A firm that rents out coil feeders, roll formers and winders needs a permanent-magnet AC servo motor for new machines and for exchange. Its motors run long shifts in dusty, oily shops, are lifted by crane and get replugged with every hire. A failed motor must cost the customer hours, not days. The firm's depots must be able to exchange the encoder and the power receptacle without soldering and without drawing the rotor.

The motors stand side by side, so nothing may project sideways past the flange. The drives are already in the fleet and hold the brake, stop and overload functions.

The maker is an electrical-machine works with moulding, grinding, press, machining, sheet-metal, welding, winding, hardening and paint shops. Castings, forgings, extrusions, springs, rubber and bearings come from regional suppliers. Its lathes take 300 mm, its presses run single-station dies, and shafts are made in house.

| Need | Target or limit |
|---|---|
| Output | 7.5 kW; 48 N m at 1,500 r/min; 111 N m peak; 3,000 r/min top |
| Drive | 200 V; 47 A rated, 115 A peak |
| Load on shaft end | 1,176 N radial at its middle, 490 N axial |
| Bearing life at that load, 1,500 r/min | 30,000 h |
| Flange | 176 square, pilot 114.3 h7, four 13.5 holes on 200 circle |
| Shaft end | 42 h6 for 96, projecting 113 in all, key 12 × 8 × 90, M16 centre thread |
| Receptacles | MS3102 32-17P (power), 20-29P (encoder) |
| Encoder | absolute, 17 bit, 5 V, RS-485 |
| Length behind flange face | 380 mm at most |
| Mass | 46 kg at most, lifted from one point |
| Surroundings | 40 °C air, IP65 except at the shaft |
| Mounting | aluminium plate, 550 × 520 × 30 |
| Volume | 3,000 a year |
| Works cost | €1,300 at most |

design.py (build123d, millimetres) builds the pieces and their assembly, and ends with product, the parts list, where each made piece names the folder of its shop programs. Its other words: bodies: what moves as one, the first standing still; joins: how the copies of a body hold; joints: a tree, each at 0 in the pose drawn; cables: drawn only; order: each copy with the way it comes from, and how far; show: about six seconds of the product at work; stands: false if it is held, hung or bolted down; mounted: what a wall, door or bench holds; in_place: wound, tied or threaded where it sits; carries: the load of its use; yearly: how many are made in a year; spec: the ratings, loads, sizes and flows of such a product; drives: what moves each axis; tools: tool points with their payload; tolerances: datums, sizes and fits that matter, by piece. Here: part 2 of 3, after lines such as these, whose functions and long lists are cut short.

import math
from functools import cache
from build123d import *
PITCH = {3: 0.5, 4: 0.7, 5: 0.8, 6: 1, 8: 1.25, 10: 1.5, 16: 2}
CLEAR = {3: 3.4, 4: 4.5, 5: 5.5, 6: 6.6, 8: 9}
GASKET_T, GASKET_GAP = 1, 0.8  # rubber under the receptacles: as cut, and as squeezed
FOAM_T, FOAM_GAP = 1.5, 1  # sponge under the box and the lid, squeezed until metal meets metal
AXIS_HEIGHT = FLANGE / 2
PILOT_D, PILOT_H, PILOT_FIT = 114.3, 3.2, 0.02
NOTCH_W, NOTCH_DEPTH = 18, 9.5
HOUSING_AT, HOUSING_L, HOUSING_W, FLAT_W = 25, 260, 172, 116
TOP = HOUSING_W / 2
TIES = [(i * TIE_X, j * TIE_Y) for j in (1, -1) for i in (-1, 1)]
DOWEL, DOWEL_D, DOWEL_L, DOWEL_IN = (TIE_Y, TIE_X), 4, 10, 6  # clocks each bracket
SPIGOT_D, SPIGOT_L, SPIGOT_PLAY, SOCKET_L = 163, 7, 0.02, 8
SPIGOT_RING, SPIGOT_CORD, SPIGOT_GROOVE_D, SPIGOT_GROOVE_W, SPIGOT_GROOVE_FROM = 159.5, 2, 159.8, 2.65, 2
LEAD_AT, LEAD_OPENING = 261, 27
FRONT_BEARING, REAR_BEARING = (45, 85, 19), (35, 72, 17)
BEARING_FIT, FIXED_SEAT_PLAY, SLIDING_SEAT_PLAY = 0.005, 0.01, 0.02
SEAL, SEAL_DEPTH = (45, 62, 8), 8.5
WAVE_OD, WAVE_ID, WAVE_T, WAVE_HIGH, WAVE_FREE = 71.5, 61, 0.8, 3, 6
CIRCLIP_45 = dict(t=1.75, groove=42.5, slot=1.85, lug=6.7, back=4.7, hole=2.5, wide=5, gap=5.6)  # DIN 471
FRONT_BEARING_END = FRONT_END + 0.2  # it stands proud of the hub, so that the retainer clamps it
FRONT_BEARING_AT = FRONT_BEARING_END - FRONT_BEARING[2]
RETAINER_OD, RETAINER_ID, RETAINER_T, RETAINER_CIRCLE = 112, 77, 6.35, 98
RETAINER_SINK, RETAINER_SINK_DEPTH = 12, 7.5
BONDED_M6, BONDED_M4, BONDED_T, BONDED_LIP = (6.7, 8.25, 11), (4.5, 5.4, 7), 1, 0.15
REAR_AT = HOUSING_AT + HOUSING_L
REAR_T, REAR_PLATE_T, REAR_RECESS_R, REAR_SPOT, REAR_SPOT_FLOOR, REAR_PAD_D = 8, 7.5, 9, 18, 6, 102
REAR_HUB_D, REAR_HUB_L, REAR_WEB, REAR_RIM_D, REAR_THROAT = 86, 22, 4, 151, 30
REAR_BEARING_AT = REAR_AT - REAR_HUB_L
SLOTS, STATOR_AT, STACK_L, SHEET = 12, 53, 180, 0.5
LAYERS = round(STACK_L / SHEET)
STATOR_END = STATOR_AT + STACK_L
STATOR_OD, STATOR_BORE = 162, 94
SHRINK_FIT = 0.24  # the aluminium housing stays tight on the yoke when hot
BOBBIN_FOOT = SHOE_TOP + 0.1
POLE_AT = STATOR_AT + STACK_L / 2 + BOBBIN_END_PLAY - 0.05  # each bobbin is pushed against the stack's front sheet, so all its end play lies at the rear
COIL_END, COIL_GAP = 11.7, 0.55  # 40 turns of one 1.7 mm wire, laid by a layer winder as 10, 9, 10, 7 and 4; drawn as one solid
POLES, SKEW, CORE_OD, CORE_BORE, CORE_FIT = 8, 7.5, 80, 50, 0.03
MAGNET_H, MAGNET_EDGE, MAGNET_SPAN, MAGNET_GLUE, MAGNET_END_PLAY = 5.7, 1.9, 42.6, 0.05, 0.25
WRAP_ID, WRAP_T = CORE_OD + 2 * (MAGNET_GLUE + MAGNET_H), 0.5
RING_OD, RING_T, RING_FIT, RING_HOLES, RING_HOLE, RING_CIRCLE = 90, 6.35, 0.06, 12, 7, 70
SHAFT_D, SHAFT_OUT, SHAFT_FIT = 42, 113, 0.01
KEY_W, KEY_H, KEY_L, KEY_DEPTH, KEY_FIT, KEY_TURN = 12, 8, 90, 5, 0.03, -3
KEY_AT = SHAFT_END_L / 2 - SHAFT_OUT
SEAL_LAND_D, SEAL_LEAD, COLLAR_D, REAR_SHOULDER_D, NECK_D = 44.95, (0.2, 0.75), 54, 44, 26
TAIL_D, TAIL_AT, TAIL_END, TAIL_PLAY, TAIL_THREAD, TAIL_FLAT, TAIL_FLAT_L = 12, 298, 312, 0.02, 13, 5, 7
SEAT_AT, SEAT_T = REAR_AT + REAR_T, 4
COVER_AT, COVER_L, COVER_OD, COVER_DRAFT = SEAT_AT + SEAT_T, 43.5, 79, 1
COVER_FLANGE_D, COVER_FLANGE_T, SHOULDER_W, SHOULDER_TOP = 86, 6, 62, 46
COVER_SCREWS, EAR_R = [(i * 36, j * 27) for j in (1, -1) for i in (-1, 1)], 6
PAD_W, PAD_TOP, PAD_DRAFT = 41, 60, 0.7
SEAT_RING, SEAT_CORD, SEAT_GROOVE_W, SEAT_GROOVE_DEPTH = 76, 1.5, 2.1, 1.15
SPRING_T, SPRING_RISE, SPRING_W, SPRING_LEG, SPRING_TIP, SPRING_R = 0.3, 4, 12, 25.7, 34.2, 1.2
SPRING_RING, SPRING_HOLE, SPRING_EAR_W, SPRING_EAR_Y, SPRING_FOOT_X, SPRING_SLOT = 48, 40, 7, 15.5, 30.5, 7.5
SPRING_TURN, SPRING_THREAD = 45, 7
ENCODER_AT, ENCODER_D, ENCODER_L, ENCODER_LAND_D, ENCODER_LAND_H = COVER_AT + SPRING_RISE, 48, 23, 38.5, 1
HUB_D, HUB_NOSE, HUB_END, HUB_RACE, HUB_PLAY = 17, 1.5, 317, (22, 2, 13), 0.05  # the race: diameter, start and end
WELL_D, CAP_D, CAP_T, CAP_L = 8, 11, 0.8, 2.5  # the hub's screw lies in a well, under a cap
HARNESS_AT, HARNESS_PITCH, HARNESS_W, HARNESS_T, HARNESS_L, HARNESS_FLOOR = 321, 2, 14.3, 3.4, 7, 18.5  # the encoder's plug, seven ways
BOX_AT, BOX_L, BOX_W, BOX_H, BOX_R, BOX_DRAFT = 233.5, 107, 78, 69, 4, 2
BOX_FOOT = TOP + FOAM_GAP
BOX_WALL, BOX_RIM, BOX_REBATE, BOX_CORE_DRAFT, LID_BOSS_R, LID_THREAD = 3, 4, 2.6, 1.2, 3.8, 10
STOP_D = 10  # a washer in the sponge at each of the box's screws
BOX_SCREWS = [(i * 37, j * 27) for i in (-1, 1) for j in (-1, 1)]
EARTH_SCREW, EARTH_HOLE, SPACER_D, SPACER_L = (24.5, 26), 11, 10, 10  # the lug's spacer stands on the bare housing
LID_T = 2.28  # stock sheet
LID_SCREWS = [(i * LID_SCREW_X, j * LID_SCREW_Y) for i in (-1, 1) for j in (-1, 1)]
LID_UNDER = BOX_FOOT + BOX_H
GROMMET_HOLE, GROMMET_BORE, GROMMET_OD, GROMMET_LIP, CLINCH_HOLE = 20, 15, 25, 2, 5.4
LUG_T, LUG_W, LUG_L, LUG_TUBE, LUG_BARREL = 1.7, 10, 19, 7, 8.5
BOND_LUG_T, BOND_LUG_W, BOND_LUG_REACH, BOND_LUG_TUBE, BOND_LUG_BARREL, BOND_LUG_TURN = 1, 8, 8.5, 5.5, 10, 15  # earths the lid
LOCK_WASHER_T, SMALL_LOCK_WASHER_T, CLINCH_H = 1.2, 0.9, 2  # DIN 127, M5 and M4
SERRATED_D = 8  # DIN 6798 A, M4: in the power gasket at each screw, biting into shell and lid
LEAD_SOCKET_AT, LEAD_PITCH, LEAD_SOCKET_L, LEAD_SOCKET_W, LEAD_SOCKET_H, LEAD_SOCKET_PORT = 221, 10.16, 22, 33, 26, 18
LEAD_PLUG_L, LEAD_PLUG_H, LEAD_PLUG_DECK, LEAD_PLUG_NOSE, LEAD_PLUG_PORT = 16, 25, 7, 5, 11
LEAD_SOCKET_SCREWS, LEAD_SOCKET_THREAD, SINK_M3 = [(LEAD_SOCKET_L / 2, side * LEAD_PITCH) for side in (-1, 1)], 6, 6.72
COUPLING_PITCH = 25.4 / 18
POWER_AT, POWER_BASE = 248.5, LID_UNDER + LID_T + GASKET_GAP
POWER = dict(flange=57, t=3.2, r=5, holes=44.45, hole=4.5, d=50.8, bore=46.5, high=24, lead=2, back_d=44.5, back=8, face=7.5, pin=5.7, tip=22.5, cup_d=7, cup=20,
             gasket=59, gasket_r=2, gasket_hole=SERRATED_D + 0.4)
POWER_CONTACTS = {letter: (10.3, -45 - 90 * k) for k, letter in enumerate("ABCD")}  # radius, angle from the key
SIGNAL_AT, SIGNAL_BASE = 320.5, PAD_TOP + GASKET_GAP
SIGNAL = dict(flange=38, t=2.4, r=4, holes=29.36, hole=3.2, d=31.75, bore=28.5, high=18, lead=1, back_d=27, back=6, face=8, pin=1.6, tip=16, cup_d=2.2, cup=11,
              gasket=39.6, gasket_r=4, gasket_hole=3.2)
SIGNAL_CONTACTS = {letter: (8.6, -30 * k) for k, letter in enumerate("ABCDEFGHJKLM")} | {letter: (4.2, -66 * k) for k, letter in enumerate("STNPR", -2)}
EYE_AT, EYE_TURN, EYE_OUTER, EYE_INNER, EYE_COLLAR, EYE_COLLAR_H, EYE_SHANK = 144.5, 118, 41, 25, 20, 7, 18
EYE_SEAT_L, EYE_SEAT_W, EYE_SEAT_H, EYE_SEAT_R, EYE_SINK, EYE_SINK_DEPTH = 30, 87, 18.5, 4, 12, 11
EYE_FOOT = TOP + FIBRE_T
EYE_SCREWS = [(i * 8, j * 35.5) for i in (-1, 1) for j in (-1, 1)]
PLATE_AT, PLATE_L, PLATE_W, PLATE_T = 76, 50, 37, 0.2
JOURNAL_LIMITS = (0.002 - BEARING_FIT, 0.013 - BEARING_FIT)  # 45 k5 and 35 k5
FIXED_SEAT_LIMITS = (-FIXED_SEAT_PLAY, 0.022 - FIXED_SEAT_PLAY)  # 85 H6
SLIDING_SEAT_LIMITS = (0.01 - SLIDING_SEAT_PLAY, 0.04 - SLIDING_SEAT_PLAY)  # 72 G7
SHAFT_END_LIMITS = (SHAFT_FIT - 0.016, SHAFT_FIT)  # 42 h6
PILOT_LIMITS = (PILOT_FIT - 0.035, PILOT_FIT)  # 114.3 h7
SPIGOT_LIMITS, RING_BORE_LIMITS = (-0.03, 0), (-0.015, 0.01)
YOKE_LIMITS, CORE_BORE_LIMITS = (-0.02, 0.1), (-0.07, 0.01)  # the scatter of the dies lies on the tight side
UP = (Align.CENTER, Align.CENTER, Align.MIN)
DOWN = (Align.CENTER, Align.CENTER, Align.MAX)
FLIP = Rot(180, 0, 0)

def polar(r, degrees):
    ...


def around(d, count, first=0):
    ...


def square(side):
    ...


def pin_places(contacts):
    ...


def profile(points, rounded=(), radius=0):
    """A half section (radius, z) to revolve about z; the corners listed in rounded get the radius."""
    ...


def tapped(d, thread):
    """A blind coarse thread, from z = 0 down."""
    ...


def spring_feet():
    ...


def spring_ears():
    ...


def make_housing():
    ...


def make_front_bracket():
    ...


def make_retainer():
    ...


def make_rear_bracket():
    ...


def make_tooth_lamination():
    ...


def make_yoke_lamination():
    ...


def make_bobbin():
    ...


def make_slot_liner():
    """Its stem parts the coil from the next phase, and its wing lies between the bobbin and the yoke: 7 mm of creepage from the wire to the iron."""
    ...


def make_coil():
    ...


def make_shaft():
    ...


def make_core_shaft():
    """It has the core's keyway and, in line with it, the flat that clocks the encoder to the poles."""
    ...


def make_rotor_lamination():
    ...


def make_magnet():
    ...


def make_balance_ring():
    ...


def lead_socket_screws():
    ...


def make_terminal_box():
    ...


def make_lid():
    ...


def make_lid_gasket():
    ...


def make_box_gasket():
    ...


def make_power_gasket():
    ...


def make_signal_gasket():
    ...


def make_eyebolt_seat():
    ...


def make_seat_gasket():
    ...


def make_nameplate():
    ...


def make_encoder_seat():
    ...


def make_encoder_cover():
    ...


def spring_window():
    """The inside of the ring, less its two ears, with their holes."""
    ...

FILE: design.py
def make_encoder_spring():
    """A ring with two ears on the encoder and, across from them, two cranked feet. Its four arcs are stiff against turning, and give 1 mm
    each way along the axis; it is a coupling, and presses on nothing. The hub's flat clocks the encoder to the poles, and the slots trim it."""
    top, bottom = SPRING_RISE - SPRING_T / 2, SPRING_T / 2
    with BuildPart() as spring:
        with BuildSketch(Plane.XZ):
            with BuildLine():
                FilletPolyline((-SPRING_TIP, bottom), (-SPRING_LEG, bottom), (-SPRING_LEG, top), (SPRING_LEG, top), (SPRING_LEG, bottom), (SPRING_TIP, bottom), radius=SPRING_R + SPRING_T / 2)
            trace(line_width=SPRING_T)
        extrude(amount=SPRING_W / 2, both=True)
        with Locations((0, 0, SPRING_RISE)):
            Cylinder(SPRING_RING / 2, SPRING_T, align=DOWN)
        with BuildSketch():
            add(spring_window())
            with Locations((-SPRING_FOOT_X, 0), (SPRING_FOOT_X, 0)):
                SlotOverall(SPRING_SLOT, CLEAR[3], rotation=90)
        extrude(amount=SPRING_RISE, mode=Mode.SUBTRACT)
    return spring.part


# ---------------------------------------------------------------- bought parts


def plain_ring(bore, outside, width):
    with BuildPart() as ring:
        Cylinder(outside / 2, width, align=UP)
        Cylinder(bore / 2, width, align=UP, mode=Mode.SUBTRACT)
    return ring.part


def ball_row(bore, outside, width, play=0):
    with BuildPart() as balls:
        with Locations((0, 0, width / 2)):
            Torus((bore + outside) / 4, 0.145 * (outside - bore) + play)
    return balls.part


def bearing_inner(bore, outside, width):
    a, b, c = bore / 2, bore / 2 + 0.16 * (outside - bore), min(width / 16, 1)
    with BuildPart() as ring:
        revolve(profile([(a + c, 0), (b, 0), (b, width), (a + c, width), (a, width - c), (a, c)]), Axis.Z)
        add(ball_row(bore, outside, width, 0.02), mode=Mode.SUBTRACT)
    return ring.part


def bearing_outer(bore, outside, width):
    """The outer ring, with the balls between its two recessed shields."""
    a, b, r, c = bore / 2 + 0.16 * (outside - bore) + 0.03, outside / 2 - 0.14 * (outside - bore), outside / 2, min(width / 16, 1)
    with BuildPart() as ring:
        revolve(profile([(a, c), (b, c), (b, 0), (r - c, 0), (r, c), (r, width - c), (r - c, width), (b, width), (b, width - c), (a, width - c)]), Axis.Z)
        add(ball_row(bore, outside, width))
    return ring.part


def make_shaft_seal():
    """Its back lies on z = 0; the sprung lip faces the driven machine, whose oil it keeps out."""
    r, h, w = SEAL[0] / 2, (SEAL[1] - SEAL[0]) / 2, SEAL[2]
    case = [(0.93, 0), (1, 0.1), (1, 0.9), (0.93, 1), (0.76, 1), (0.72, 0.95), (0.72, 0.28)]
    lip = [(0.3, 0.28), (0.25, 0.42), (0.3, 0.56), (0.4, 0.66), (0.36, 0.88), (0.3, 0.95), (0.23, 0.95), (-0.02, 0.72), (0.205, 0.28), (0.22, 0)]
    with BuildPart() as seal:
        revolve(profile([(r + a * h, b * w) for a, b in case] + [(r + a * w, b * w) for a, b in lip]), Axis.Z)
    return seal.part


def make_wave_washer():
    wave = (WAVE_HIGH - WAVE_T) / 2
    rims = [Edge.make_spline([(*polar(d / 2, a), wave + polar(wave, 3 * a)[0]) for a in range(0, 360, 10)], periodic=True) for d in (WAVE_ID, WAVE_OD)]
    with BuildPart() as washer:
        extrude(Face.make_surface_from_curves(*rims), amount=WAVE_T, dir=(0, 0, 1))
    return washer.part


def circlip(t, groove, slot, lug, back, hole, wide, gap):
    r, across = groove / 2, (gap + wide) / 2
    with BuildPart() as ring:
        with BuildSketch():
            with Locations((0, 0.2 * back)):
                Circle(r + 0.8 * back)
            with Locations((-across, -0.6 * r), (across, -0.6 * r)):
                Rectangle(wide, r + lug, align=(Align.CENTER, Align.MAX))
            Circle(r + lug, mode=Mode.INTERSECT)
            Circle(r, mode=Mode.SUBTRACT)
            Rectangle(gap, r + 2 * lug, align=(Align.CENTER, Align.MAX), mode=Mode.SUBTRACT)
            with Locations(*[(x, -math.sqrt((r + lug - hole) ** 2 - across**2)) for x in (-across, across)]):
                Circle(hole / 2, mode=Mode.SUBTRACT)
        extrude(amount=t)
    return ring.part


def o_ring(bore, cord):
    with BuildPart() as ring:
        Torus((bore + cord) / 2, cord / 2)
    return ring.part


def dowel(length):
    with BuildPart() as pin:
        Cylinder(DOWEL_D / 2, length, align=UP)
        chamfer(pin.edges().filter_by(GeomType.CIRCLE), 0.4)
    return pin.part


def cap_screw(d, length):
    """ISO 4762."""
    head, key = {4: (7, 3), 5: (8.5, 4), 6: (10, 5), 8: (13, 6)}[d]
    with BuildPart() as screw:
        revolve(profile([(0, -length), (d / 2 - 0.5, -length), (d / 2, 0.5 - length), (d / 2, 0), (head / 2, 0), (head / 2, 0.9 * d), (head / 2 - 0.1 * d, d), (0, d)]), Axis.Z)
        with BuildSketch(Plane.XY.offset(d)):
            RegularPolygon(key / 2, 6, major_radius=False)
        extrude(amount=-0.55 * d, mode=Mode.SUBTRACT)
    return screw.part


def pan_screw(d, length):
    """ISO 7045."""
    head, high = {3: (5.6, 2.4)}[d]
    with BuildPart() as screw:
        revolve(profile([(0, -length), (d / 2 - 0.3, -length), (d / 2, 0.3 - length), (d / 2, 0), (head / 2, 0), (head / 2, high), (0, high)], [5], 0.55 * high), Axis.Z)
        with BuildSketch(Plane.XY.offset(high)):
            Rectangle(d, 0.22 * d)
            Rectangle(0.22 * d, d)
        extrude(amount=-0.6 * high, mode=Mode.SUBTRACT)
    return screw.part


def make_socket_screw(length=8):
    """ISO 10642, M3."""
    with BuildPart() as screw:
        revolve(profile([(0, -length), (1.2, -length), (1.5, 0.3 - length), (1.5, 1.5 - SINK_M3 / 2), (SINK_M3 / 2, 0), (0, 0)]), Axis.Z)
        with BuildSketch():
            RegularPolygon(1, 6, major_radius=False)
        extrude(amount=-1.3, mode=Mode.SUBTRACT)
    return screw.part


def make_bond_nut():
    """ISO 4032, M4."""
    with BuildPart() as nut:
        with BuildSketch():
            RegularPolygon(7 / 2, 6, major_radius=False)
            Circle(4 / 2, mode=Mode.SUBTRACT)
        extrude(amount=3.2)
    return nut.part


def make_clinch_nut():
    with BuildPart() as nut:
        revolve(profile([(2, -0.9), (CLINCH_HOLE / 2, -0.9), (CLINCH_HOLE / 2, 0), (3.95, 0), (3.95, CLINCH_H), (2, CLINCH_H)]), Axis.Z)
    return nut.part


def bonded_lip(bore, web):
    r, w, t, lip = bore / 2, web / 2 - 0.01, BONDED_T, BONDED_LIP
    a, b = r + 0.25 * (w - r), r + 0.5 * (w - r)
    with BuildPart() as rubber:
        revolve(profile([(r, 0.3 * t), (a, -lip), (b, -lip), (w, 0), (w, t), (b, t + lip), (a, t + lip), (r, 0.7 * t)]), Axis.Z)
    return rubber.part


def parallel_key(width, height, length):
    """DIN 6885 form A; it lies along x, its underside on z = 0."""
    with BuildPart() as key:
        with BuildSketch():
            SlotOverall(length, width)
        extrude(amount=height)
        chamfer(key.edges().group_by(Axis.Z)[0] + key.edges().group_by(Axis.Z)[-1], height / 20)
    return key.part


def make_eyebolt():
    wire = (EYE_OUTER - EYE_INNER) / 2
    with BuildPart() as bolt:
        revolve(profile([(0, -EYE_SHANK), (4.1, -EYE_SHANK), (5, 0.9 - EYE_SHANK), (5, 0), (EYE_COLLAR / 2, 0), (EYE_COLLAR / 2, 0.45 * EYE_COLLAR_H),
                         (0.28 * wire, EYE_COLLAR_H), (0, EYE_COLLAR_H)]), Axis.Z)
        with Locations(Location((0, 0, EYE_OUTER / 2 + 0.3), (90, 0, 0))):
            Torus((EYE_OUTER - wire) / 2, wire / 2)
    return bolt.part


def receptacle_shell(size):
    with BuildPart() as shell:
        with BuildSketch():
            RectangleRounded(size["flange"], size["flange"], size["r"])
            with Locations(*square(size["holes"])):
                Circle(size["hole"] / 2, mode=Mode.SUBTRACT)
        extrude(amount=size["t"])
        r, start = size["d"] / 2, size["high"] - size["lead"]  # a plain lead stands over the thread
        turns = range(int((start - size["t"] - 2) / COUPLING_PITCH))
        rings = [(r - depth, start - (k + along) * COUPLING_PITCH) for k in turns for depth, along in ((0.6, 0), (0, 0.4), (0, 0.6))]
        revolve(profile([(0, size["high"]), (r - 0.9, size["high"]), (r - 0.6, size["high"] - 0.3), *rings, (r, 0), (0, 0)]), Axis.Z)  # the coupling thread, as rings
        Cylinder(size["back_d"] / 2, size["back"], align=DOWN)
        add(receptacle_insert(size, []), mode=Mode.SUBTRACT)
        with Locations((0, 0, size["face"])):
            Cylinder(size["bore"] / 2, size["high"], align=UP, mode=Mode.SUBTRACT)
        with Locations((size["bore"] / 2 - 0.3, 0, size["face"])):  # the key that the plug finds
            Box(1.6, 2.2, size["high"] - size["face"] - 2, align=UP)
    return shell.part


def receptacle_insert(size, pins):
    """A shoulder at each end holds it in the shell."""
    back, rib, front = size["back_d"] / 2 - 2, size["bore"] / 2 - 0.4, size["bore"] / 2 - 1.3
    with BuildPart() as insert:
        revolve(profile([(0, -size["back"]), (back, -size["back"]), (back, 1), (rib, 1), (rib, size["face"] - 2), (front, size["face"] - 2), (front, size["face"]), (0, size["face"])]), Axis.Z)
        for x, y in pins:
            with Locations((x, y)):
                add(receptacle_pin(size), mode=Mode.SUBTRACT)
    return insert.part


def receptacle_pin(size):
    """The solder cup's shank reaches into the insert, and a collar holds it there."""
    r, cup, collar = size["pin"] / 2, size["cup_d"] / 2, size["cup_d"] / 2 + 0.5
    with BuildPart() as pin:
        revolve(profile([(0, -size["cup"]), (cup, -size["cup"]), (cup, 1.5), (collar, 1.5), (collar, 3.5), (r, 3.5), (r, size["tip"]), (0, size["tip"])], [6], 0.8 * r), Axis.Z)
    return pin.part


def make_grommet():
    a, b, c, t, lip = GROMMET_BORE / 2, GROMMET_HOLE / 2, GROMMET_OD / 2, BOX_WALL, GROMMET_LIP
    with BuildPart() as grommet:
        revolve(profile([(a, lip), (b - 0.5, lip), (b + 0.8, 0.6), (b + 0.8, 0), (b, 0), (b, -t), (c, -t), (c, -t - lip), (a, -t - lip)], [0, 7, 8], 0.8), Axis.Z)
    return grommet.part


def make_earth_lug():
    with BuildPart() as lug:
        with BuildSketch():
            Circle(LUG_W / 2)
            Rectangle(LUG_L - LUG_BARREL + 1, LUG_TUBE, align=(Align.MIN, Align.CENTER))
            Circle(5.3 / 2, mode=Mode.SUBTRACT)
        extrude(amount=LUG_T)
        with BuildSketch(Plane.YZ.offset(LUG_L)):
            with Locations((0, LUG_TUBE / 2 + 0.1)):
                Circle(LUG_TUBE / 2)
        extrude(amount=-LUG_BARREL)
    return lug.part


def make_bond_lug():
    """Its barrel stands square to its ring."""
    with BuildPart() as lug:
        with BuildSketch():
            Circle(BOND_LUG_W / 2)
            Rectangle(BOND_LUG_REACH, BOND_LUG_TUBE - 0.5, align=(Align.MIN, Align.CENTER))
            Circle(4.3 / 2, mode=Mode.SUBTRACT)
        extrude(amount=BOND_LUG_T)
        with Locations((BOND_LUG_REACH, 0)):
            Cylinder(BOND_LUG_TUBE / 2, BOND_LUG_BARREL, align=UP)
    return lug.part


def lead_poles(x, z):
    """Poles U, V and W of the lead socket and its plug."""
    return [(x, (phase - 1) * LEAD_PITCH, z) for phase in range(3)]


def lead_plug_nose(tight=0):
    """A rib beside one pole keys it."""
    with BuildSketch() as nose:
        with Locations((-LEAD_PLUG_L / 2, 0)):
            RectangleRounded(LEAD_PLUG_L - 6 + tight, 3 * LEAD_PITCH - 2 + tight, 1)
            with Locations((1.5, LEAD_PITCH / 2)):
                Rectangle(LEAD_PLUG_L - 6, 2)
    return nose.sketch


def make_lead_socket():
    """Three screw clamps take the stator's leads from the rear; the plug goes down into the deck in front of them."""
    with BuildPart() as socket:
        Box(LEAD_SOCKET_L, LEAD_SOCKET_W, LEAD_SOCKET_H, align=(Align.MIN, Align.CENTER, Align.MIN))
        Box(LEAD_PLUG_L, LEAD_SOCKET_W, LEAD_PLUG_DECK, align=(Align.MAX, Align.CENTER, Align.MIN))
        extrude(Plane.XY.offset(LEAD_PLUG_DECK) * lead_plug_nose(), -LEAD_PLUG_NOSE - 0.2, mode=Mode.SUBTRACT)
        with Locations(*lead_poles(LEAD_SOCKET_L / 2, LEAD_SOCKET_H)):
            Cylinder(3.3, 3, align=DOWN, mode=Mode.SUBTRACT)
        with Locations(*[Location(place, (0, 90, 0)) for place in lead_poles(LEAD_SOCKET_L, LEAD_SOCKET_PORT)]):
            Cylinder(3.3, 1, align=DOWN, mode=Mode.SUBTRACT)
        with Locations(*LEAD_SOCKET_SCREWS):
            Cylinder(3 / 2, LEAD_SOCKET_THREAD + 1, align=UP, mode=Mode.SUBTRACT)
    return socket.part


def make_lead_plug():
    with BuildPart() as plug:
        with Locations((-0.2, 0, LEAD_PLUG_DECK)):
            Box(LEAD_PLUG_L - 0.2, LEAD_SOCKET_W, LEAD_PLUG_H - LEAD_PLUG_DECK, align=(Align.MAX, Align.CENTER, Align.MIN))
        extrude(Plane.XY.offset(LEAD_PLUG_DECK) * lead_plug_nose(0.04), -LEAD_PLUG_NOSE)
        with Locations(*[Location(place, (0, -90, 0)) for place in lead_poles(-LEAD_PLUG_L, LEAD_PLUG_PORT)]):
            Cylinder(3.3, 1, align=DOWN, mode=Mode.SUBTRACT)
    return plug.part


def hub_outline(play=0):
    r, race, (_, a, b) = HUB_D / 2 + play, HUB_RACE[0] / 2 + play, HUB_RACE
    end = HUB_END - ENCODER_AT + play
    return [(0, -HUB_NOSE), (r, -HUB_NOSE), (r, a - play), (race, a - play), (race, b + play), (r, b + play), (r, end), (0, end)]


def make_encoder_hub():
    r, floor = TAIL_D / 2, TAIL_END - ENCODER_AT
    with BuildPart() as hub:
        revolve(profile(hub_outline()), Axis.Z)
        revolve(profile([(0, -HUB_NOSE), (r + 0.4, -HUB_NOSE), (r, 0.4 - HUB_NOSE), (r, floor), (CLEAR[4] / 2, floor), (CLEAR[4] / 2, ENCODER_L), (0, ENCODER_L)]), Axis.Z, mode=Mode.SUBTRACT)
        with Locations((0, TAIL_FLAT + TAIL_PLAY, floor)):  # the flat, at the encoder's zero
            Box(TAIL_D - 4, r - TAIL_FLAT, TAIL_FLAT_L - 1, align=(Align.CENTER, Align.MIN, Align.MAX))
    return hub.part


def make_harness_plug(tight=0.04):
    """It lies along y from the socket's floor; a rib on its front keys it."""
    with BuildPart() as plug:
        Box(HARNESS_W + tight, HARNESS_L, HARNESS_T, align=(Align.CENTER, Align.MIN, Align.CENTER))
        Box(4, HARNESS_L, HARNESS_T / 2 + 0.7, align=(Align.CENTER, Align.MIN, Align.MAX))
    return plug.part


def make_encoder_body():
    r, land = ENCODER_D / 2, ENCODER_LAND_D / 2  # the land holds the spring's ring clear of the body
    with BuildPart() as body:
        revolve(profile([(0, 0), (land, 0), (land, ENCODER_LAND_H), (r, ENCODER_LAND_H), (r, ENCODER_L), (0, ENCODER_L)], [4], 1), Axis.Z)
        revolve(profile(hub_outline(HUB_PLAY)), Axis.Z, mode=Mode.SUBTRACT)
        Cylinder(WELL_D / 2, ENCODER_L, align=UP, mode=Mode.SUBTRACT)
        with Locations(*[Pos(x, y) * FLIP for x, y in spring_ears()]):
            add(tapped(3, SPRING_THREAD), mode=Mode.SUBTRACT)
        with Locations((0, HARNESS_FLOOR, HARNESS_AT - ENCODER_AT)):
            add(make_harness_plug(0), mode=Mode.SUBTRACT)
    return body.part


def make_encoder_cap():
    r = WELL_D / 2 + 0.02
    with BuildPart() as cap:
        revolve(profile([(0, -CAP_L), (r - 0.4, -CAP_L), (r, 0.4 - CAP_L), (r, 0), (CAP_D / 2, 0), (CAP_D / 2, CAP_T), (0, CAP_T)]), Axis.Z)
    return cap.part


# ---------------------------------------------------------------- places


def axial(at, x=0, y=0, turn=0):
    """On the motor's axis, or x and y off it, with the piece's z toward the encoder."""
    return Location(Plane((at, 0, AXIS_HEIGHT), x_dir=(0, 1, 0), z_dir=(1, 0, 0))) * Rot(0, 0, turn) * Pos(x, y)


def on_top(at, height, y=0):
    return Pos(at, y, AXIS_HEIGHT + height)


def on_tooth(k):
    return axial(POLE_AT, turn=360 / SLOTS * k) * Location(Plane((BOBBIN_FOOT, 0, 0), x_dir=(0, 1, 0), z_dir=(1, 0, 0)))


def rotor_layer(k):
    if k < LAYERS / 2:
        return axial(STATOR_AT + k * SHEET, turn=KEY_TURN)
    return axial(STATOR_AT + (k + 1) * SHEET, turn=KEY_TURN) * Rot(0, 180, 0)


def magnet_place(row, pole):
    return axial(STATOR_AT + row * STACK_L / 2 + MAGNET_END_PLAY, turn=KEY_TURN + 90 + SKEW * (0.5 - row) + 360 / POLES * pole)


def gasket_on(at, height, squeeze=GASKET_T - GASKET_GAP):
    return on_top(at, height - squeeze / 2)


FLOOR = BOX_FOOT + BOX_WALL
LUG_PLACE = on_top(BOX_AT + EARTH_SCREW[0], TOP + SPACER_L, EARTH_SCREW[1]) * Rot(0, 0, 180)
BOND_SCREW = square(POWER["holes"])[-1]  # it runs on through its clinch nut, as the lid's earth stud
BOND_PLACE = on_top(POWER_AT + BOND_SCREW[0], LID_UNDER - CLINCH_H, BOND_SCREW[1]) * Rot(0, 0, BOND_LUG_TURN) * FLIP
LEAD_SOCKET_PLACE = on_top(LEAD_SOCKET_AT, FLOOR)
SPIGOT_RING_FROM = SPIGOT_GROOVE_FROM + SPIGOT_GROOVE_W / 2
SPIGOT_LANDS = (SPIGOT_RING_FROM - SPIGOT_CORD, SPIGOT_RING_FROM + SPIGOT_CORD)

if __name__ == "__main__":
    tooth, yoke, core, bobbin, coil, magnet = make_tooth_lamination(), make_yoke_lamination(), make_rotor_lamination(), make_bobbin(), make_coil(), make_magnet()
    balance_ring, spigot_ring, seat_ring, bracket_dowel = make_balance_ring(), o_ring(SPIGOT_RING, SPIGOT_CORD), o_ring(SEAT_RING, SEAT_CORD), dowel(DOWEL_L)
    liner, clinch_nut, socket_screw, serrated_washer = make_slot_liner(), make_clinch_nut(), make_socket_screw(), plain_ring(4.3, SERRATED_D, GASKET_GAP)
    power_pin, signal_pin = receptacle_pin(POWER), receptacle_pin(SIGNAL)
    m6_ring, m6_lip, m4_ring, m4_lip = plain_ring(*BONDED_M6[1:], BONDED_T), bonded_lip(*BONDED_M6[:2]), plain_ring(*BONDED_M4[1:], BONDED_T), bonded_lip(*BONDED_M4[:2])
    lock_washer, stop_washer = plain_ring(5.1, 9.2, LOCK_WASHER_T), plain_ring(5.3, STOP_D, FOAM_GAP)
    m8x30, m8x20, m6x35, m6x20, m5x12 = cap_screw(8, 30), cap_screw(8, 20), cap_screw(6, 35), cap_screw(6, 20), cap_screw(5, 12)
    m4x16, m4x12, m4x10, m3x10, m3x6 = cap_screw(4, 16), cap_screw(4, 12), cap_screw(4, 10), pan_screw(3, 10), pan_screw(3, 6)
    retainer_screws = [axial(RETAINER_SINK_DEPTH - PILOT_H, x, y) * FLIP for x, y in around(RETAINER_CIRCLE, 4, 45)]
    seat_screws = [on_top(EYE_AT + x, EYE_FOOT + EYE_SEAT_H - EYE_SINK_DEPTH, y) for x, y in EYE_SCREWS]
    box_screws = [on_top(BOX_AT + x, FLOOR, y) for x, y in BOX_SCREWS]
    lid_screws = [on_top(BOX_AT + x, LID_UNDER + LID_T, y) for x, y in LID_SCREWS]
    power_screws = [on_top(POWER_AT + x, POWER_BASE + POWER["t"], y) for x, y in square(POWER["holes"])]
    assembly = Compound(children=[
        axial(HOUSING_AT) * make_housing(),  # Housing-1
        axial(0) * make_front_bracket(),  # Front bracket-1
        axial(REAR_AT) * make_rear_bracket(),  # Rear bracket-1
        *[axial(at, *DOWEL) * bracket_dowel for at in (HOUSING_AT + DOWEL_IN - DOWEL_L, REAR_AT - DOWEL_IN)],  # Bracket dowel
        *[axial(at) * spigot_ring for at in (HOUSING_AT + SPIGOT_RING_FROM, REAR_AT - SPIGOT_RING_FROM)],  # Spigot ring
        *[axial(NOTCH_DEPTH, x, y) * FLIP * m8x30 for x, y in TIES],  # Front screw
        *[axial(REAR_AT + REAR_SPOT_FLOOR, x, y) * m8x20 for x, y in TIES],  # Rear screw
        *[axial(STATOR_AT + k * SHEET) * tooth for k in range(LAYERS)],  # Tooth lamination
        *[axial(STATOR_AT + k * SHEET) * yoke for k in range(LAYERS)],  # Yoke lamination
        *[on_tooth(k) * bobbin for k in range(SLOTS)],  # Bobbin
        *[on_tooth(k) * coil for k in range(SLOTS)],  # Coil
        *[on_tooth(k) * Rot(0, 0, side) * liner for k in range(SLOTS) for side in (0, 180)],  # Slot liner
        axial(0, turn=KEY_TURN) * make_shaft(),  # Shaft-1
        axial(0, turn=KEY_TURN) * make_core_shaft(),  # Core shaft-1
        axial(KEY_AT, 0, SHAFT_D / 2 - KEY_DEPTH, KEY_TURN) * Location(Plane.ZX) * parallel_key(KEY_W, KEY_H, KEY_L),  # Key-1
        *[rotor_layer(k) * core for k in range(LAYERS)],  # Rotor lamination
        *[magnet_place(row, pole) * magnet for row in range(2) for pole in range(POLES)],  # Magnet
        axial(STATOR_AT) * plain_ring(WRAP_ID, WRAP_ID + 2 * WRAP_T, STACK_L),  # Magnet wrap-1
        *[axial(at, turn=KEY_TURN) * FLIP * balance_ring for at in (STATOR_AT, STATOR_END + RING_T)],  # Balance ring
        axial(FRONT_BEARING_AT) * bearing_inner(*FRONT_BEARING),  # Front bearing inner-1
        axial(FRONT_BEARING_AT) * bearing_outer(*FRONT_BEARING),  # Front bearing outer-1
        axial(FRONT_BEARING_AT - CIRCLIP_45["t"]) * circlip(**CIRCLIP_45),  # Shaft circlip-1
        axial(FRONT_BEARING_END) * make_retainer(),  # Retainer-1
        *[place * m6_ring for place in retainer_screws + seat_screws],  # Bonded seal ring
        *[place * m6_lip for place in retainer_screws + seat_screws],  # Bonded seal lip
        *[place * Pos(0, 0, BONDED_T) * m6x35 for place in retainer_screws],  # Retainer screw
        axial(SEAL_DEPTH - PILOT_H) * FLIP * make_shaft_seal(),  # Shaft seal-1
        axial(REAR_BEARING_AT) * bearing_inner(*REAR_BEARING),  # Rear bearing inner-1
        axial(REAR_BEARING_AT) * bearing_outer(*REAR_BEARING),  # Rear bearing outer-1
        axial(REAR_BEARING_AT + REAR_BEARING[2]) * make_wave_washer(),  # Wave washer-1
        gasket_on(BOX_AT, TOP, FOAM_T - FOAM_GAP) * make_box_gasket(),  # Box gasket-1
        *[on_top(BOX_AT + x, TOP, y) * stop_washer for x, y in BOX_SCREWS],  # Stop washer
        on_top(BOX_AT, BOX_FOOT) * make_terminal_box(),  # Terminal box-1
        on_top(LEAD_AT, FLOOR) * make_grommet(),  # Grommet-1
        LEAD_SOCKET_PLACE * make_lead_socket(),  # Lead socket-1
        *[on_top(BOX_AT + x, BOX_FOOT, y) * FLIP * socket_screw for x, y in lead_socket_screws()],  # Socket screw
        LEAD_SOCKET_PLACE * make_lead_plug(),  # Lead plug-1
        *[place * lock_washer for place in (*box_screws, LUG_PLACE * Pos(0, 0, LUG_T))],  # Lock washer
        *[place * Pos(0, 0, LOCK_WASHER_T) * m5x12 for place in box_screws],  # Box screw
        LUG_PLACE * FLIP * plain_ring(5.3, SPACER_D, SPACER_L),  # Earth spacer-1
        LUG_PLACE * make_earth_lug(),  # Earth lug-1
        LUG_PLACE * Pos(0, 0, LUG_T + LOCK_WASHER_T) * cap_screw(5, 20),  # Earth screw-1
        gasket_on(BOX_AT, LID_UNDER - FOAM_GAP, FOAM_T - FOAM_GAP) * make_lid_gasket(),  # Lid gasket-1
        on_top(BOX_AT, LID_UNDER) * make_lid(),  # Lid-1
        *[on_top(POWER_AT + x, LID_UNDER, y) * FLIP * clinch_nut for x, y in square(POWER["holes"])],  # Clinch nut
        *[place * m4_ring for place in lid_screws + power_screws],  # Small seal ring
        *[place * m4_lip for place in lid_screws + power_screws],  # Small seal lip
        *[place * Pos(0, 0, BONDED_T) * m4x12 for place in lid_screws],  # Lid screw
        gasket_on(POWER_AT, LID_UNDER + LID_T) * make_power_gasket(),  # Power gasket-1
        *[on_top(POWER_AT + x, LID_UNDER + LID_T, y) * serrated_washer for x, y in square(POWER["holes"])],  # Serrated washer
        on_top(POWER_AT, POWER_BASE) * receptacle_shell(POWER),  # Power receptacle-1
        on_top(POWER_AT, POWER_BASE) * receptacle_insert(POWER, pin_places(POWER_CONTACTS)),  # Power insert-1
        *[on_top(POWER_AT + x, POWER_BASE, y) * power_pin for x, y in pin_places(POWER_CONTACTS)],  # Power pin
        *[place * Pos(0, 0, BONDED_T) * m4x10 for place in power_screws[:-1]],  # Power screw
        power_screws[-1] * Pos(0, 0, BONDED_T) * m4x16,  # Bond screw-1
        BOND_PLACE * make_bond_lug(),  # Bond lug-1
        BOND_PLACE * Pos(0, 0, BOND_LUG_T) * plain_ring(4.1, 7.6, SMALL_LOCK_WASHER_T),  # Bond washer-1
        BOND_PLACE * Pos(0, 0, BOND_LUG_T + SMALL_LOCK_WASHER_T) * make_bond_nut(),  # Bond nut-1
        on_top(EYE_AT, TOP) * make_seat_gasket(),  # Seat gasket-1
        on_top(EYE_AT, EYE_FOOT) * make_eyebolt_seat(),  # Eyebolt seat-1
        *[place * Pos(0, 0, BONDED_T) * m6x20 for place in seat_screws],  # Seat screw

        on_top(EYE_AT, EYE_FOOT + EYE_SEAT_H) * Rot(0, 0, EYE_TURN) * make_eyebolt(),  # Eyebolt-1
        on_top(PLATE_AT, TOP) * make_nameplate(),  # Nameplate-1
        axial(SEAT_AT) * make_encoder_seat(),  # Encoder seat-1
        *[axial(at) * seat_ring for at in (SEAT_AT + SEAT_GROOVE_DEPTH / 2, COVER_AT - SEAT_GROOVE_DEPTH / 2)],  # Seat ring
        axial(COVER_AT, turn=SPRING_TURN) * make_encoder_spring(),  # Encoder spring-1
        *[axial(COVER_AT + SPRING_T, x, y) * m3x10 for x, y in spring_feet()],  # Foot screw
        *[axial(ENCODER_AT - SPRING_T, x, y) * FLIP * m3x6 for x, y in spring_ears()],  # Spring screw
        axial(ENCODER_AT) * make_encoder_body(),  # Encoder body-1
        axial(ENCODER_AT, turn=KEY_TURN) * make_encoder_hub(),  # Encoder hub-1
        axial(HUB_END) * m4x16,  # Hub screw-1
        axial(ENCODER_AT + ENCODER_L) * make_encoder_cap(),  # Encoder cap-1
        axial(HARNESS_AT, 0, HARNESS_FLOOR) * make_harness_plug(),  # Harness plug-1
        axial(COVER_AT) * make_encoder_cover(),  # Encoder cover-1
        *[axial(COVER_AT + COVER_FLANGE_T, x, y) * m4x16 for x, y in COVER_SCREWS],  # Cover screw
        gasket_on(SIGNAL_AT, PAD_TOP) * make_signal_gasket(),  # Signal gasket-1
        on_top(SIGNAL_AT, SIGNAL_BASE) * receptacle_shell(SIGNAL),  # Signal receptacle-1
        on_top(SIGNAL_AT, SIGNAL_BASE) * receptacle_insert(SIGNAL, pin_places(SIGNAL_CONTACTS)),  # Signal insert-1
        *[on_top(SIGNAL_AT + x, SIGNAL_BASE, y) * signal_pin for x, y in pin_places(SIGNAL_CONTACTS)],  # Signal pin
        *[on_top(SIGNAL_AT + x, SIGNAL_BASE + SIGNAL["t"], y) * m3x10 for x, y in square(SIGNAL["holes"])],  # Signal screw
    ])


# ---------------------------------------------------------------- product


def copies(name, count, first=1):
    return [f"{name}-{k}" for k in range(first, first + count)]


def place_of(location, point=(0, 0, 0)):
    return (location * Pos(*point)).position


def on_coil(k, radius, side, rise=0):
    """A point on the rear end of coil k, or rise behind it."""
    return place_of(axial(POLE_AT + STACK_L / 2 + COIL_END + rise, radius, side, 360 / SLOTS * k))


def cable(d, finish, corners, bend):
    """A lead along straight runs between the corners, joined by arcs of the radius bend."""
    ways = [(b - a).normalized() for a, b in zip(corners, corners[1:])]
    marks = [(corners[0], ways[0])]
    for corner, before, after in zip(corners[1:], ways, ways[1:]):
        half = math.radians(before.get_angle(after)) / 2
        start, inward, steps = corner - before * bend * math.tan(half), (after - before * before.dot(after)).normalized(), math.ceil(math.degrees(half) / 12)
        for k in range(steps + 1):
            c, s = math.cos(2 * half * k / steps), math.sin(2 * half * k / steps)
            marks.append((start + before * bend * s + inward * bend * (1 - c), before * c + inward * s))
    marks.append((corners[-1], ways[-1]))
    marks = [mark for k, mark in enumerate(marks) if k in (0, len(marks) - 1) or min((mark[0] - marks[k - 1][0]).length, (mark[0] - corners[-1]).length) > d / 4]
    return {"d": d, "finish": finish, "through": [["frame", list(point), list(way)] for point, way in marks]}


LEAD_D, LEAD_BEND, LINK_D, LINK_BEND, STAR_D, STAR_BEND, WIRE_D, WIRE_BEND = 5, 15.2, 4, 12.2, 2.4, 7.3, 1, 3.2
# U, V and W: the power contact, the colour, the coil that takes the lead, and the radius at which the links run
PHASES = (("A", "red plastic", 4, 66), ("B", "white plastic", 3, 60), ("C", "blue plastic", 2, 54.5))
EARTH_CONTACT, LEAD_ROOT, LOOP_AT = "D", 65.5, BOX_AT - 45
# The harness, of ETFE wire, way by way: 0 V, 5 V, cell minus, cell plus, shield, data, inverted data
HARNESS = (("G", "black"), ("H", "red"), ("S", "brown"), ("T", "orange"), ("J", "green"), ("K", "blue"), ("L", "purple"))
RISE, AFT = Vector(0, 0, 1), Vector(1, 0, 0)


def power_cup(letter):
    x, y = polar(*POWER_CONTACTS[letter])
    return place_of(on_top(POWER_AT + x, POWER_BASE - POWER["cup"], y))


def signal_cup(letter):
    x, y = polar(*SIGNAL_CONTACTS[letter])
    return place_of(on_top(SIGNAL_AT + x, SIGNAL_BASE - SIGNAL["cup"], y))


def service_loop(start, out, back, cup):
    """A hairpin in the front of the box, out by one lane and back by another, then up to a solder cup: the lid tips forward with its leads on."""
    over, under = (42.5, 26.5) if cup.X < POWER_AT else (36, 20)
    return [start, Vector(LOOP_AT, out, start.Z), Vector(LOOP_AT, back, start.Z + over), cup - RISE * under, cup]


def stator_lead(phase):
    """From the phase's first coil through the grommet to its clamp in the lead socket."""
    (_, finish, coil, _), side = PHASES[phase], phase - 1
    start = on_coil(coil, LEAD_ROOT - 2 * (side == 0), 6 * side)
    hole = place_of(on_top(LEAD_AT + (3.9 if side else -0.5), FLOOR, 2.8 * side))
    end = place_of(LEAD_SOCKET_PLACE, lead_poles(LEAD_SOCKET_L - 1, LEAD_SOCKET_PORT)[phase])
    under = [Vector(hole.X, hole.Y, start.Z + 0.55 * abs(start.Y - hole.Y))] if side else []
    fan = [end + AFT * 4] if side else []
    return cable(LEAD_D, finish, [start, Vector(hole.X, start.Y, start.Z), *under, Vector(hole.X, hole.Y, end.Z), *fan, end], LEAD_BEND)


def lid_lead(phase):
    """From the lead plug to the phase's contact."""
    (letter, finish, _, _), start = PHASES[phase], place_of(LEAD_SOCKET_PLACE, lead_poles(1 - LEAD_PLUG_L, LEAD_PLUG_PORT)[phase])
    return cable(LEAD_D, finish, service_loop(start, start.Y, (-26, -2, 9)[phase], power_cup(letter)), LEAD_BEND)


def coil_link(phase, step):
    """From the start of one coil to the start of the phase's next, three teeth on."""
    (_, finish, first, r), side = PHASES[phase], LINK_D / 2
    k = first + 3 * step
    over = [on_coil(k, r, side, LINK_BEND), on_coil(k + 1, r + 1, 1, LINK_BEND), on_coil(k + 2, r + 1, -1, LINK_BEND), on_coil(k + 3, r, -side, LINK_BEND)]
    return cable(LINK_D, finish, [on_coil(k, r, side), *over, on_coil(k + 3, r, -side)], LINK_BEND)


def star_link(k, way):
    """From the end of a V coil to the end of its neighbour: each three coils have a star point of their own."""
    a, b = (k, 54, way * STAR_D / 2), (k + way, 54 if way > 0 else 60, 0)
    return cable(STAR_D, "black plastic", [on_coil(*a), on_coil(*a, STAR_BEND), on_coil(*b, STAR_BEND), on_coil(*b)], STAR_BEND)


def earth_lead():
    start = place_of(LUG_PLACE, (LUG_L, 0, LUG_TUBE / 2))
    return cable(LEAD_D, "green plastic", [start, *service_loop(start - AFT * 4, 23, 25, power_cup(EARTH_CONTACT) - AFT * 1.8)], LEAD_BEND)


def bond_lead():
    """From the lid's earth stud to the earth contact, whose cup it shares with the earth lead."""
    start, end = place_of(BOND_PLACE, (BOND_LUG_REACH, 0, BOND_LUG_BARREL)), power_cup(EARTH_CONTACT) + AFT * 2.7
    low = end.Z - LINK_BEND - 0.1
    return cable(LINK_D, "green plastic", [start, Vector(start.X, start.Y, low), Vector(end.X, end.Y, low), end], LINK_BEND)


def harness_wire(way):
    """From the plug to its contact, by a loop behind the encoder's closed back that lets the cover come off."""
    letter, colour = HARNESS[way]
    start, end = place_of(axial(HARNESS_AT, (way - 3) * HARNESS_PITCH, HARNESS_FLOOR + HARNESS_L)), signal_cup(letter)
    over, step, down = start + RISE * (WIRE_BEND + 0.5), AFT * (2 * WIRE_BEND + 0.1), RISE * ENCODER_D
    return cable(WIRE_D, f"{colour} plastic", [start, over, over + step, over + step - down, over + 2 * step - down, over + 2 * step + RISE * 3, end - RISE * 5, end], WIRE_BEND)


def made(folder, material, finish, **more):
    return {"folder": folder, "material": material, "finish": finish, **more}


def bought(name, material, finish, grams, **more):
    return {"bought": name, "material": material, "finish": finish, "grams": grams, **more}


def female(d, places, depth):
    return [{"male": False, "d": d, "pitch": PITCH[d], "from": [x, y, 0], "to": [x, y, depth]} for x, y in places]


def screw(size):
    return {"bought": size, "finish": "zinc steel"}


def fits(*rounds, **more):
    """Round faces about the piece's axis: the diameter as drawn, a z on the face, and its limits or ISO class."""
    return {"features": [{"at": [0, 0, z], "d": d, "size": size if isinstance(size, str) else [round(limit, 3) for limit in size]} for d, z, size in rounds], **more}


FRONT, BACK, ABOVE, BELOW = [-1, 0, 0], [1, 0, 0], [0, 0, 1], [0, 0, -1]


def put(names, way=None, travel=0):
    names = [names] if isinstance(names, str) else names
    return {"put": names, "from": way, "travel": travel} if way else {"put": names}


def four_seals(name, first, way):
    return [put([f"{name} ring-{k}", f"{name} lip-{k}"], way, 30) for k in range(first, first + 4)]


def stacked(name, layers):
    return {"group": name, "steps": [put(layers[0]), *[put(layer, BACK, 5) for layer in layers[1:]]]}


TEETH, YOKES, CORES = copies("Tooth lamination", LAYERS), copies("Yoke lamination", LAYERS), copies("Rotor lamination", LAYERS)
MAGNETS, BOBBINS, COILS, LINERS = copies("Magnet", 2 * POLES), copies("Bobbin", SLOTS), copies("Coil", SLOTS), copies("Slot liner", 2 * SLOTS)
ROW = LAYERS // 2
LOCKED = (("Front screw", 4, "Housing-1"), ("Rear screw", 4, "Housing-1"), ("Seat screw", 4, "Housing-1"), ("Retainer screw", 4, "Retainer-1"), ("Hub screw", 1, "Core shaft-1"),
          ("Foot screw", 2, "Rear bracket-1"), ("Cover screw", 4, "Rear bracket-1"), ("Spring screw", 2, "Encoder body-1"), ("Socket screw", 2, "Lead socket-1"),
          ("Signal screw", 4, "Encoder cover-1"), ("Lid screw", 4, "Terminal box-1"))
PAINT, ELECTRICAL_STEEL = "#2b2930 paint", "electrical steel M400-50A"
POWER_NAME = "receptacle MS3102A 32-17P, 4 pins, 500 V 80 A"
SIGNAL_NAME = "receptacle MS3102A 20-29P, 17 pins, 500 V 13 A"
ENCODER_NAME = "absolute encoder 48 x 23, 17 bit a turn and 16 bit of turns, RS-485, 5 V 0.15 A, rated to 120 C, preloaded bearings, blind hollow shaft 12 with flat"
BONDED_NAME, SMALL_SEAL_NAME = "bonded seal M6, 6.7 x 11 x 1, FKM, 400 bar", "bonded seal M4, 4.5 x 7 x 1, FKM, 400 bar"
FRONT_BEARING_NAME = "ball bearing 6209-2Z C3, 45 x 85 x 19, dynamic load rating 32 kN or more, polyurea grease, rated to 150 C"
REAR_BEARING_NAME = "ball bearing 6207-2Z C3, 35 x 72 x 17, polyurea grease, rated to 150 C"

product = {
    "name": "AC servo motor, 176 mm frame, 7.5 kW",
    "yearly": 3000,
    "pieces": {
        "Housing": made("housing", "aluminium 6063-T6", PAINT),
        "Front bracket": made("front_bracket", "cast iron", PAINT),
        "Rear bracket": made("rear_bracket", "cast iron", PAINT),
        "Retainer": made("retainer", "mild steel S235", "zinc steel"),
        "Tooth lamination": made("tooth_lamination", ELECTRICAL_STEEL, "grey steel"),
        "Yoke lamination": made("yoke_lamination", ELECTRICAL_STEEL, "grey steel"),
        "Rotor lamination": made("rotor_lamination", ELECTRICAL_STEEL, "grey steel"),
        "Bobbin": made("bobbin", "PPS-GF40", "#e6e0cc plastic"),  # UL 94 V-0 by nature
        "Slot liner": made("slot_liner", "card", "#e3d2a2 plastic"),  # aramid paper, class H
        "Shaft": made("shaft", "steel C45", "bright steel"),
        "Core shaft": made("core_shaft", "steel C45", "bright steel"),
        "Balance ring": made("balance_ring", "stainless steel 304", "stainless steel"),
        "Terminal box": made("terminal_box", "aluminium A380", PAINT),
        "Lid": made("lid", "steel DC01", PAINT),
        "Box gasket": made("box_gasket", "foam", "black rubber"),  # closed-cell silicone sponge
        "Lid gasket": made("lid_gasket", "foam", "black rubber"),  # closed-cell silicone sponge
        "Power gasket": made("power_gasket", "rubber FKM", "black rubber"),
        "Signal gasket": made("signal_gasket", "rubber FKM", "black rubber"),
        "Seat gasket": made("seat_gasket", "card", "#e8d9b8 plastic"),  # waterproof fibre jointing sheet
        "Eyebolt seat": made("eyebolt_seat", "mild steel S235", PAINT),
        "Nameplate": made("nameplate", "PET", "#c4c2cc plastic"),
        "Encoder seat": made("encoder_seat", "bakelite", "#2a2422 plastic"),
        "Encoder cover": made("encoder_cover", "aluminium A380", PAINT),
        "Encoder spring": made("encoder_spring", "stainless spring steel 301", "stainless steel", flexible=True),
        "Coil": bought("enamelled winding wire 1.7 mm, grade 2, class H: 40 turns, 12 A", "copper", "copper", 345),
        "Magnet": bought("arc magnet N45SH, 89.5 x 30 x 5.7, magnetised radially", "neodymium magnet", "nickel", 96),
        "Magnet wrap": bought("glass-fibre banding tape with epoxy, wound 0.5 thick", "glass fibre", "#c9b98a plastic", 48),
        "Front bearing inner": bought(FRONT_BEARING_NAME, "bearing steel 100Cr6", "bright steel", 140),
        "Front bearing outer": bought(FRONT_BEARING_NAME, "bearing steel 100Cr6", "bright steel", 275),
        "Rear bearing inner": bought(REAR_BEARING_NAME, "bearing steel 100Cr6", "bright steel", 95),
        "Rear bearing outer": bought(REAR_BEARING_NAME, "bearing steel 100Cr6", "bright steel", 195),
        "Wave washer": bought(f"wave spring washer for bearing 6207, {WAVE_OD} x {WAVE_ID} x {WAVE_T}, {WAVE_FREE} high when free, 160 N", "spring steel", "bright steel", 7),
        "Shaft circlip": bought("shaft circlip DIN 471 45 x 1.75, groove 42.5 x 1.85", "spring steel", "blackened spring steel", 7.2, flexible=True),
        "Shaft seal": bought("rotary shaft seal 45 x 62 x 8, type A, FKM", "rubber FKM", "black rubber", 25),
        "Spigot ring": {"bought": f"ORING {SPIGOT_RING}x{SPIGOT_CORD}", "material": "rubber FKM"},
        "Seat ring": {"bought": f"ORING {SEAT_RING}x{SEAT_CORD}", "material": "rubber FKM"},
        "Key": bought("parallel key DIN6885 A 12 x 8 x 90, steel C45", "steel C45", "bright steel", 66),
        "Eyebolt": bought("eye bolt JIS B1168 M10, 150 kg, steel, zinc-plated", "forged steel C15E", "zinc steel", 62,
                          threads=[{"male": True, "d": 10, "pitch": PITCH[10], "from": [0, 0, -EYE_SHANK], "to": [0, 0, 0]}]),
        "Power receptacle": bought(POWER_NAME, "aluminium", "#4a4d58 metal", 62),  # both shells have a dark plating that conducts
        "Power insert": bought(POWER_NAME, "diallyl phthalate", "#8c8b92 plastic", 32),
        "Power pin": bought(POWER_NAME, "brass, silver-plated", "#d8ccb4 metal", 10),
        "Signal receptacle": bought(SIGNAL_NAME, "aluminium", "#4a4d58 metal", 19),
        "Signal insert": bought(SIGNAL_NAME, "diallyl phthalate", "#b08a86 plastic", 9),
        "Signal pin": bought(SIGNAL_NAME, "brass, silver-plated", "#d8ccb4 metal", 0.5),
        "Grommet": bought("snap-in silicone rubber grommet for a 20 mm hole, 20 x 15, 3 mm panel", "silicone", "black rubber", 2.2, flexible=True),
        "Earth lug": bought("bare ring terminal 8 mm2, M5", "copper, tinned", "tin", 3),
        "Earth spacer": bought("aluminium round spacer M5 x 10, plain, outside 10", "aluminium", "aluminium", 1.5),
        "Lock washer": bought("spring lock washer M5, DIN 127 B, 5.1 x 9.2 x 1.2", "spring steel", "zinc steel", 0.4),
        "Serrated washer": bought("serrated lock washer M4, DIN 6798 A, 4.3 x 8, pressed to 0.8", "spring steel", "zinc steel", 0.15),
        "Bond lug": bought("bare ring terminal 6 mm2, M4, right-angled", "copper, tinned", "tin", 1.8),
        "Bond washer": bought("spring lock washer M4, DIN 127 B, 4.1 x 7.6 x 0.9", "spring steel", "zinc steel", 0.2),
        "Bond nut": screw("ISO4032 M4"),
        "Lead socket": bought("plug-in terminal block with screw clamps, 3 poles, pitch 10.16, 16 mm2, 800 V 76 A", "PA6-GF30 V0", "#8d9094 plastic", 48,
                              threads=female(3, LEAD_SOCKET_SCREWS, LEAD_SOCKET_THREAD)),
        "Lead plug": bought("keyed latching plug with crimp contacts, 3 poles, pitch 10.16, 16 mm2, 800 V 76 A", "PA6-GF30 V0", "#3f8a55 plastic", 26),
        "Encoder body": bought(ENCODER_NAME, "aluminium", "black anodised aluminium", 70, threads=female(3, spring_ears(), SPRING_THREAD)),
        "Encoder hub": bought(ENCODER_NAME, "stainless steel", "stainless steel", 25),
        "Encoder cap": bought("push-in blanking cap for an 8 mm hole", "PA6-GF30", "black plastic", 0.2),
        "Harness plug": bought("keyed plug with crimp contacts, 7 ways, pitch 2, 2 A, rated to 125 C", "PBT-GF30", "white plastic", 0.4),
        "Bracket dowel": {"bought": f"ISO2338 {DOWEL_D}x{DOWEL_L}"},
        "Clinch nut": {"bought": "CLINCH M4"},
        "Bonded seal ring": bought(BONDED_NAME, "zinc steel", "zinc steel", 0.32),
        "Bonded seal lip": bought(BONDED_NAME, "rubber FKM", "black rubber", 0.02),
        "Small seal ring": bought(SMALL_SEAL_NAME, "zinc steel", "zinc steel", 0.12),
        "Small seal lip": bought(SMALL_SEAL_NAME, "rubber FKM", "black rubber", 0.01),
        "Stop washer": {"bought": "ISO7089 M5"},
        "Front screw": screw("ISO4762 M8x30"),
        "Rear screw": screw("ISO4762 M8x20"),
        "Seat screw": screw("ISO4762 M6x20"),
        "Retainer screw": screw("ISO4762 M6x35"),
        "Earth screw": screw("ISO4762 M5x20"),
        "Box screw": screw("ISO4762 M5x12"),
        "Hub screw": screw("ISO4762 M4x16"),
        "Bond screw": screw("ISO4762 M4x16"),
        "Cover screw": screw("ISO4762 M4x16"),
        "Lid screw": screw("ISO4762 M4x12"),
        "Power screw": screw("ISO4762 M4x10"),
        "Signal screw": screw("ISO7045 M3x10"),
        "Foot screw": screw("ISO7045 M3x10"),
        "Spring screw": screw("ISO7045 M3x6"),
        "Socket screw": screw("ISO10642 M3x8"),
    },
    "bodies": {
        "frame": ["Housing-1"],
        "rotor": ["Shaft-1", "Core shaft-1", "Key-1", *CORES, *MAGNETS, "Magnet wrap-1", *copies("Balance ring", 2), "Front bearing inner-1", "Rear bearing inner-1", "Shaft circlip-1",
                  "Encoder hub-1", "Hub screw-1"],
    },
    "joins": [
        *[[a, b, "glue"] for stack in (TEETH, YOKES, CORES[:ROW], CORES[ROW:]) for a, b in zip(stack, stack[1:])],  # bonding varnish on the strip
        # The housing is shrunk on at 150 C, in a fixture that clocks a yoke groove to its dowel hole
        *[[layer, "Housing-1", "press"] for layer in YOKES],
        # MAG all round on a rotator, at 250 C, with both ends on centres. The throat of 6 bears 9 MPa in bending at the rated load, and 6 MPa at the peak torque
        ["Core shaft-1", "Shaft-1", "weld"],
        # Each row of the core is pressed on at 150 C as one stack, and is keyed by its tabs; here it is joined sheet by sheet
        *[[layer, "Core shaft-1", "press"] for layer in CORES],
        *[[a, b, "glue"] for a, b in zip(TEETH, YOKES)],  # teeth, yoke, bobbins and coils are impregnated as one
        *[[name, TEETH[0], "glue"] for name in BOBBINS],
        *[[a, b, "glue"] for a, b in zip(COILS, BOBBINS)],
        *[[name, BOBBINS[k // 2], "glue"] for k, name in enumerate(LINERS)],
        *[[name, CORES[ROW // 2 + ROW * (k // POLES)], "glue"] for k, name in enumerate(MAGNETS)],
        *[["Magnet wrap-1", name, "glue"] for name in MAGNETS],
        *[[name, "Core shaft-1", "press"] for name in (*copies("Balance ring", 2), "Rear bearing inner-1")],  # shrunk on, the rings at 150 C and the bearing at 90 C
        ["Front bearing inner-1", "Shaft-1", "press"],  # shrunk on at 90 C
        ["Key-1", "Shaft-1", "press"],
        *[[name, "Housing-1", "press"] for name in copies("Bracket dowel", 2)],
        ["Shaft seal-1", "Front bracket-1", "press"],
        ["Grommet-1", "Terminal box-1", "snap"],
        *[[name, "Lid-1", "press"] for name in copies("Clinch nut", 4)],  # clinched: the sheet flows into the shank's groove
        ["Nameplate-1", "Housing-1", "glue"],
        ["Encoder cap-1", "Encoder body-1", "press"],
        # Both plugs are held by their contacts and catches, and pulled by hand
        ["Harness plug-1", "Encoder body-1", "press"],
        ["Lead plug-1", "Lead socket-1", "press"],
        # Threadlocker, medium strength, on the screws that have no lock washer
        *[[name, piece, "glue"] for kind, count, piece in LOCKED for name in copies(kind, count)],
        *[[a, b, "glue"] for a, b in zip(copies("Power screw", 3), copies("Clinch nut", 3))],
    ],
    "tolerances": {
        "Housing": fits((STATOR_OD, HOUSING_L / 2, "H5"), (SPIGOT_D, SOCKET_L / 2, "H6"), (SPIGOT_D, HOUSING_L - SOCKET_L / 2, "H6")),
        "Front bracket": fits(*[(SPIGOT_D - SPIGOT_PLAY, HOUSING_AT + z, SPIGOT_LIMITS) for z in SPIGOT_LANDS], (PILOT_D - PILOT_FIT, -PILOT_H / 2, PILOT_LIMITS),
                              (FRONT_BEARING[1] + FIXED_SEAT_PLAY, FRONT_BEARING_AT + FRONT_BEARING[2] / 2, FIXED_SEAT_LIMITS)),
        "Rear bracket": fits(*[(SPIGOT_D - SPIGOT_PLAY, -z, SPIGOT_LIMITS) for z in SPIGOT_LANDS],
                             (REAR_BEARING[1] + SLIDING_SEAT_PLAY, REAR_BEARING[2] / 2 - REAR_HUB_L, SLIDING_SEAT_LIMITS)),
        "Yoke lamination": fits((STATOR_OD + SHRINK_FIT, SHEET / 2, YOKE_LIMITS)),
        "Rotor lamination": fits((CORE_BORE, SHEET / 2, CORE_BORE_LIMITS)),
        "Balance ring": fits((CORE_BORE + CORE_FIT - RING_FIT, RING_T / 2, RING_BORE_LIMITS)),
        "Shaft": fits((SHAFT_D - SHAFT_FIT, KEY_AT, SHAFT_END_LIMITS), (FRONT_BEARING[0] + BEARING_FIT, FRONT_BEARING_AT + FRONT_BEARING[2] / 2, JOURNAL_LIMITS),
                      datums=[[(FRONT_BEARING[0] + BEARING_FIT) / 2, 0, FRONT_BEARING_AT + FRONT_BEARING[2] / 2], [COLLAR_D / 2 - 2, 0, FRONT_BEARING_END]]),
        "Core shaft": fits((CORE_BORE + CORE_FIT, STATOR_AT + STACK_L / 2, "h5"), (REAR_BEARING[0] + BEARING_FIT, REAR_BEARING_AT + REAR_BEARING[2] / 2, JOURNAL_LIMITS)),
    },
    "joints": [{"name": "shaft", "type": "hinge", "on": "frame", "moves": "rotor", "at": [FRONT_BEARING_AT, 0, AXIS_HEIGHT], "axis": [1, 0, 0]}],
    # 12 slots, 8 poles, four coils of 40 turns in parallel a phase. With the magnets at 110 C: 48.1 N m at 47 A and 111 N m at 115 A; cold, 190 V between lines at 3000 r/min.
    "drives": [{"joint": "shaft", "by": ["Coil-1", "Magnet-1"], "rated": 48, "peak": 111, "speed": 3000 * 6, "brake": False}],
    "tools": [{"on": "Shaft-1", "at": [-SHAFT_OUT / 2, 0, AXIS_HEIGHT], "payload_kg": 120}],  # the rated radial load on the shaft's end, as a mass
    # Supply rails, all from the servo drive in its own cabinet:
    #   motor, 3 x 200 V, 47 A rated and 115 A peak: power contacts A, B, C; leads U, V, W of 8 mm2; lead plug and socket; leads of 8 mm2 to the stator;
    #     links of 6 mm2 to four coils in parallel a phase; four star points of 2 mm2; leads and sleeves are class H
    #   earth: power contact D, beside the key; lead of 8 mm2 to a lug and spacer under their own screw in the housing; lead of 6 mm2 to the lid's stud;
    #     serrated washers from the lid to the receptacle's shell. The screws of box, brackets and cover bear on seats that are masked from the paint
    #   encoder, 5 V 0.15 A: signal contacts H (plus) and G; harness; the encoder's socket
    #   backup, 3.6 V 0.1 mA from the cell in the encoder cable: contacts T (plus) and S; harness; the encoder's turn counter
    #   data, RS-485 to the drive's encoder input: contacts K and L; shield: contact J
    # The drive's breaker and its overload model protect the winding; heat leaves through the housing and the flange.
    # There is no brake or fan. The stop button and the overtravel switches act on the drive, which cuts the three phases.
    "cables": [
        *[lead(phase) for lead in (lid_lead, stator_lead) for phase in range(3)],
        *[coil_link(phase, step) for phase in range(3) for step in range(3)],
        *[star_link(k, way) for k in range(PHASES[1][2], SLOTS + 1, 3) for way in (-1, 1)],
        earth_lead(),
        bond_lead(),
        *[harness_wire(way) for way in range(len(HARNESS))],
    ],
    "order": [
        {"group": "front bracket", "steps": [put("Front bracket-1"), put("Spigot ring-1", BACK, 15)]},
        {"group": "rear bracket", "steps": [put("Rear bracket-1"), put("Spigot ring-2", FRONT, 30)]},
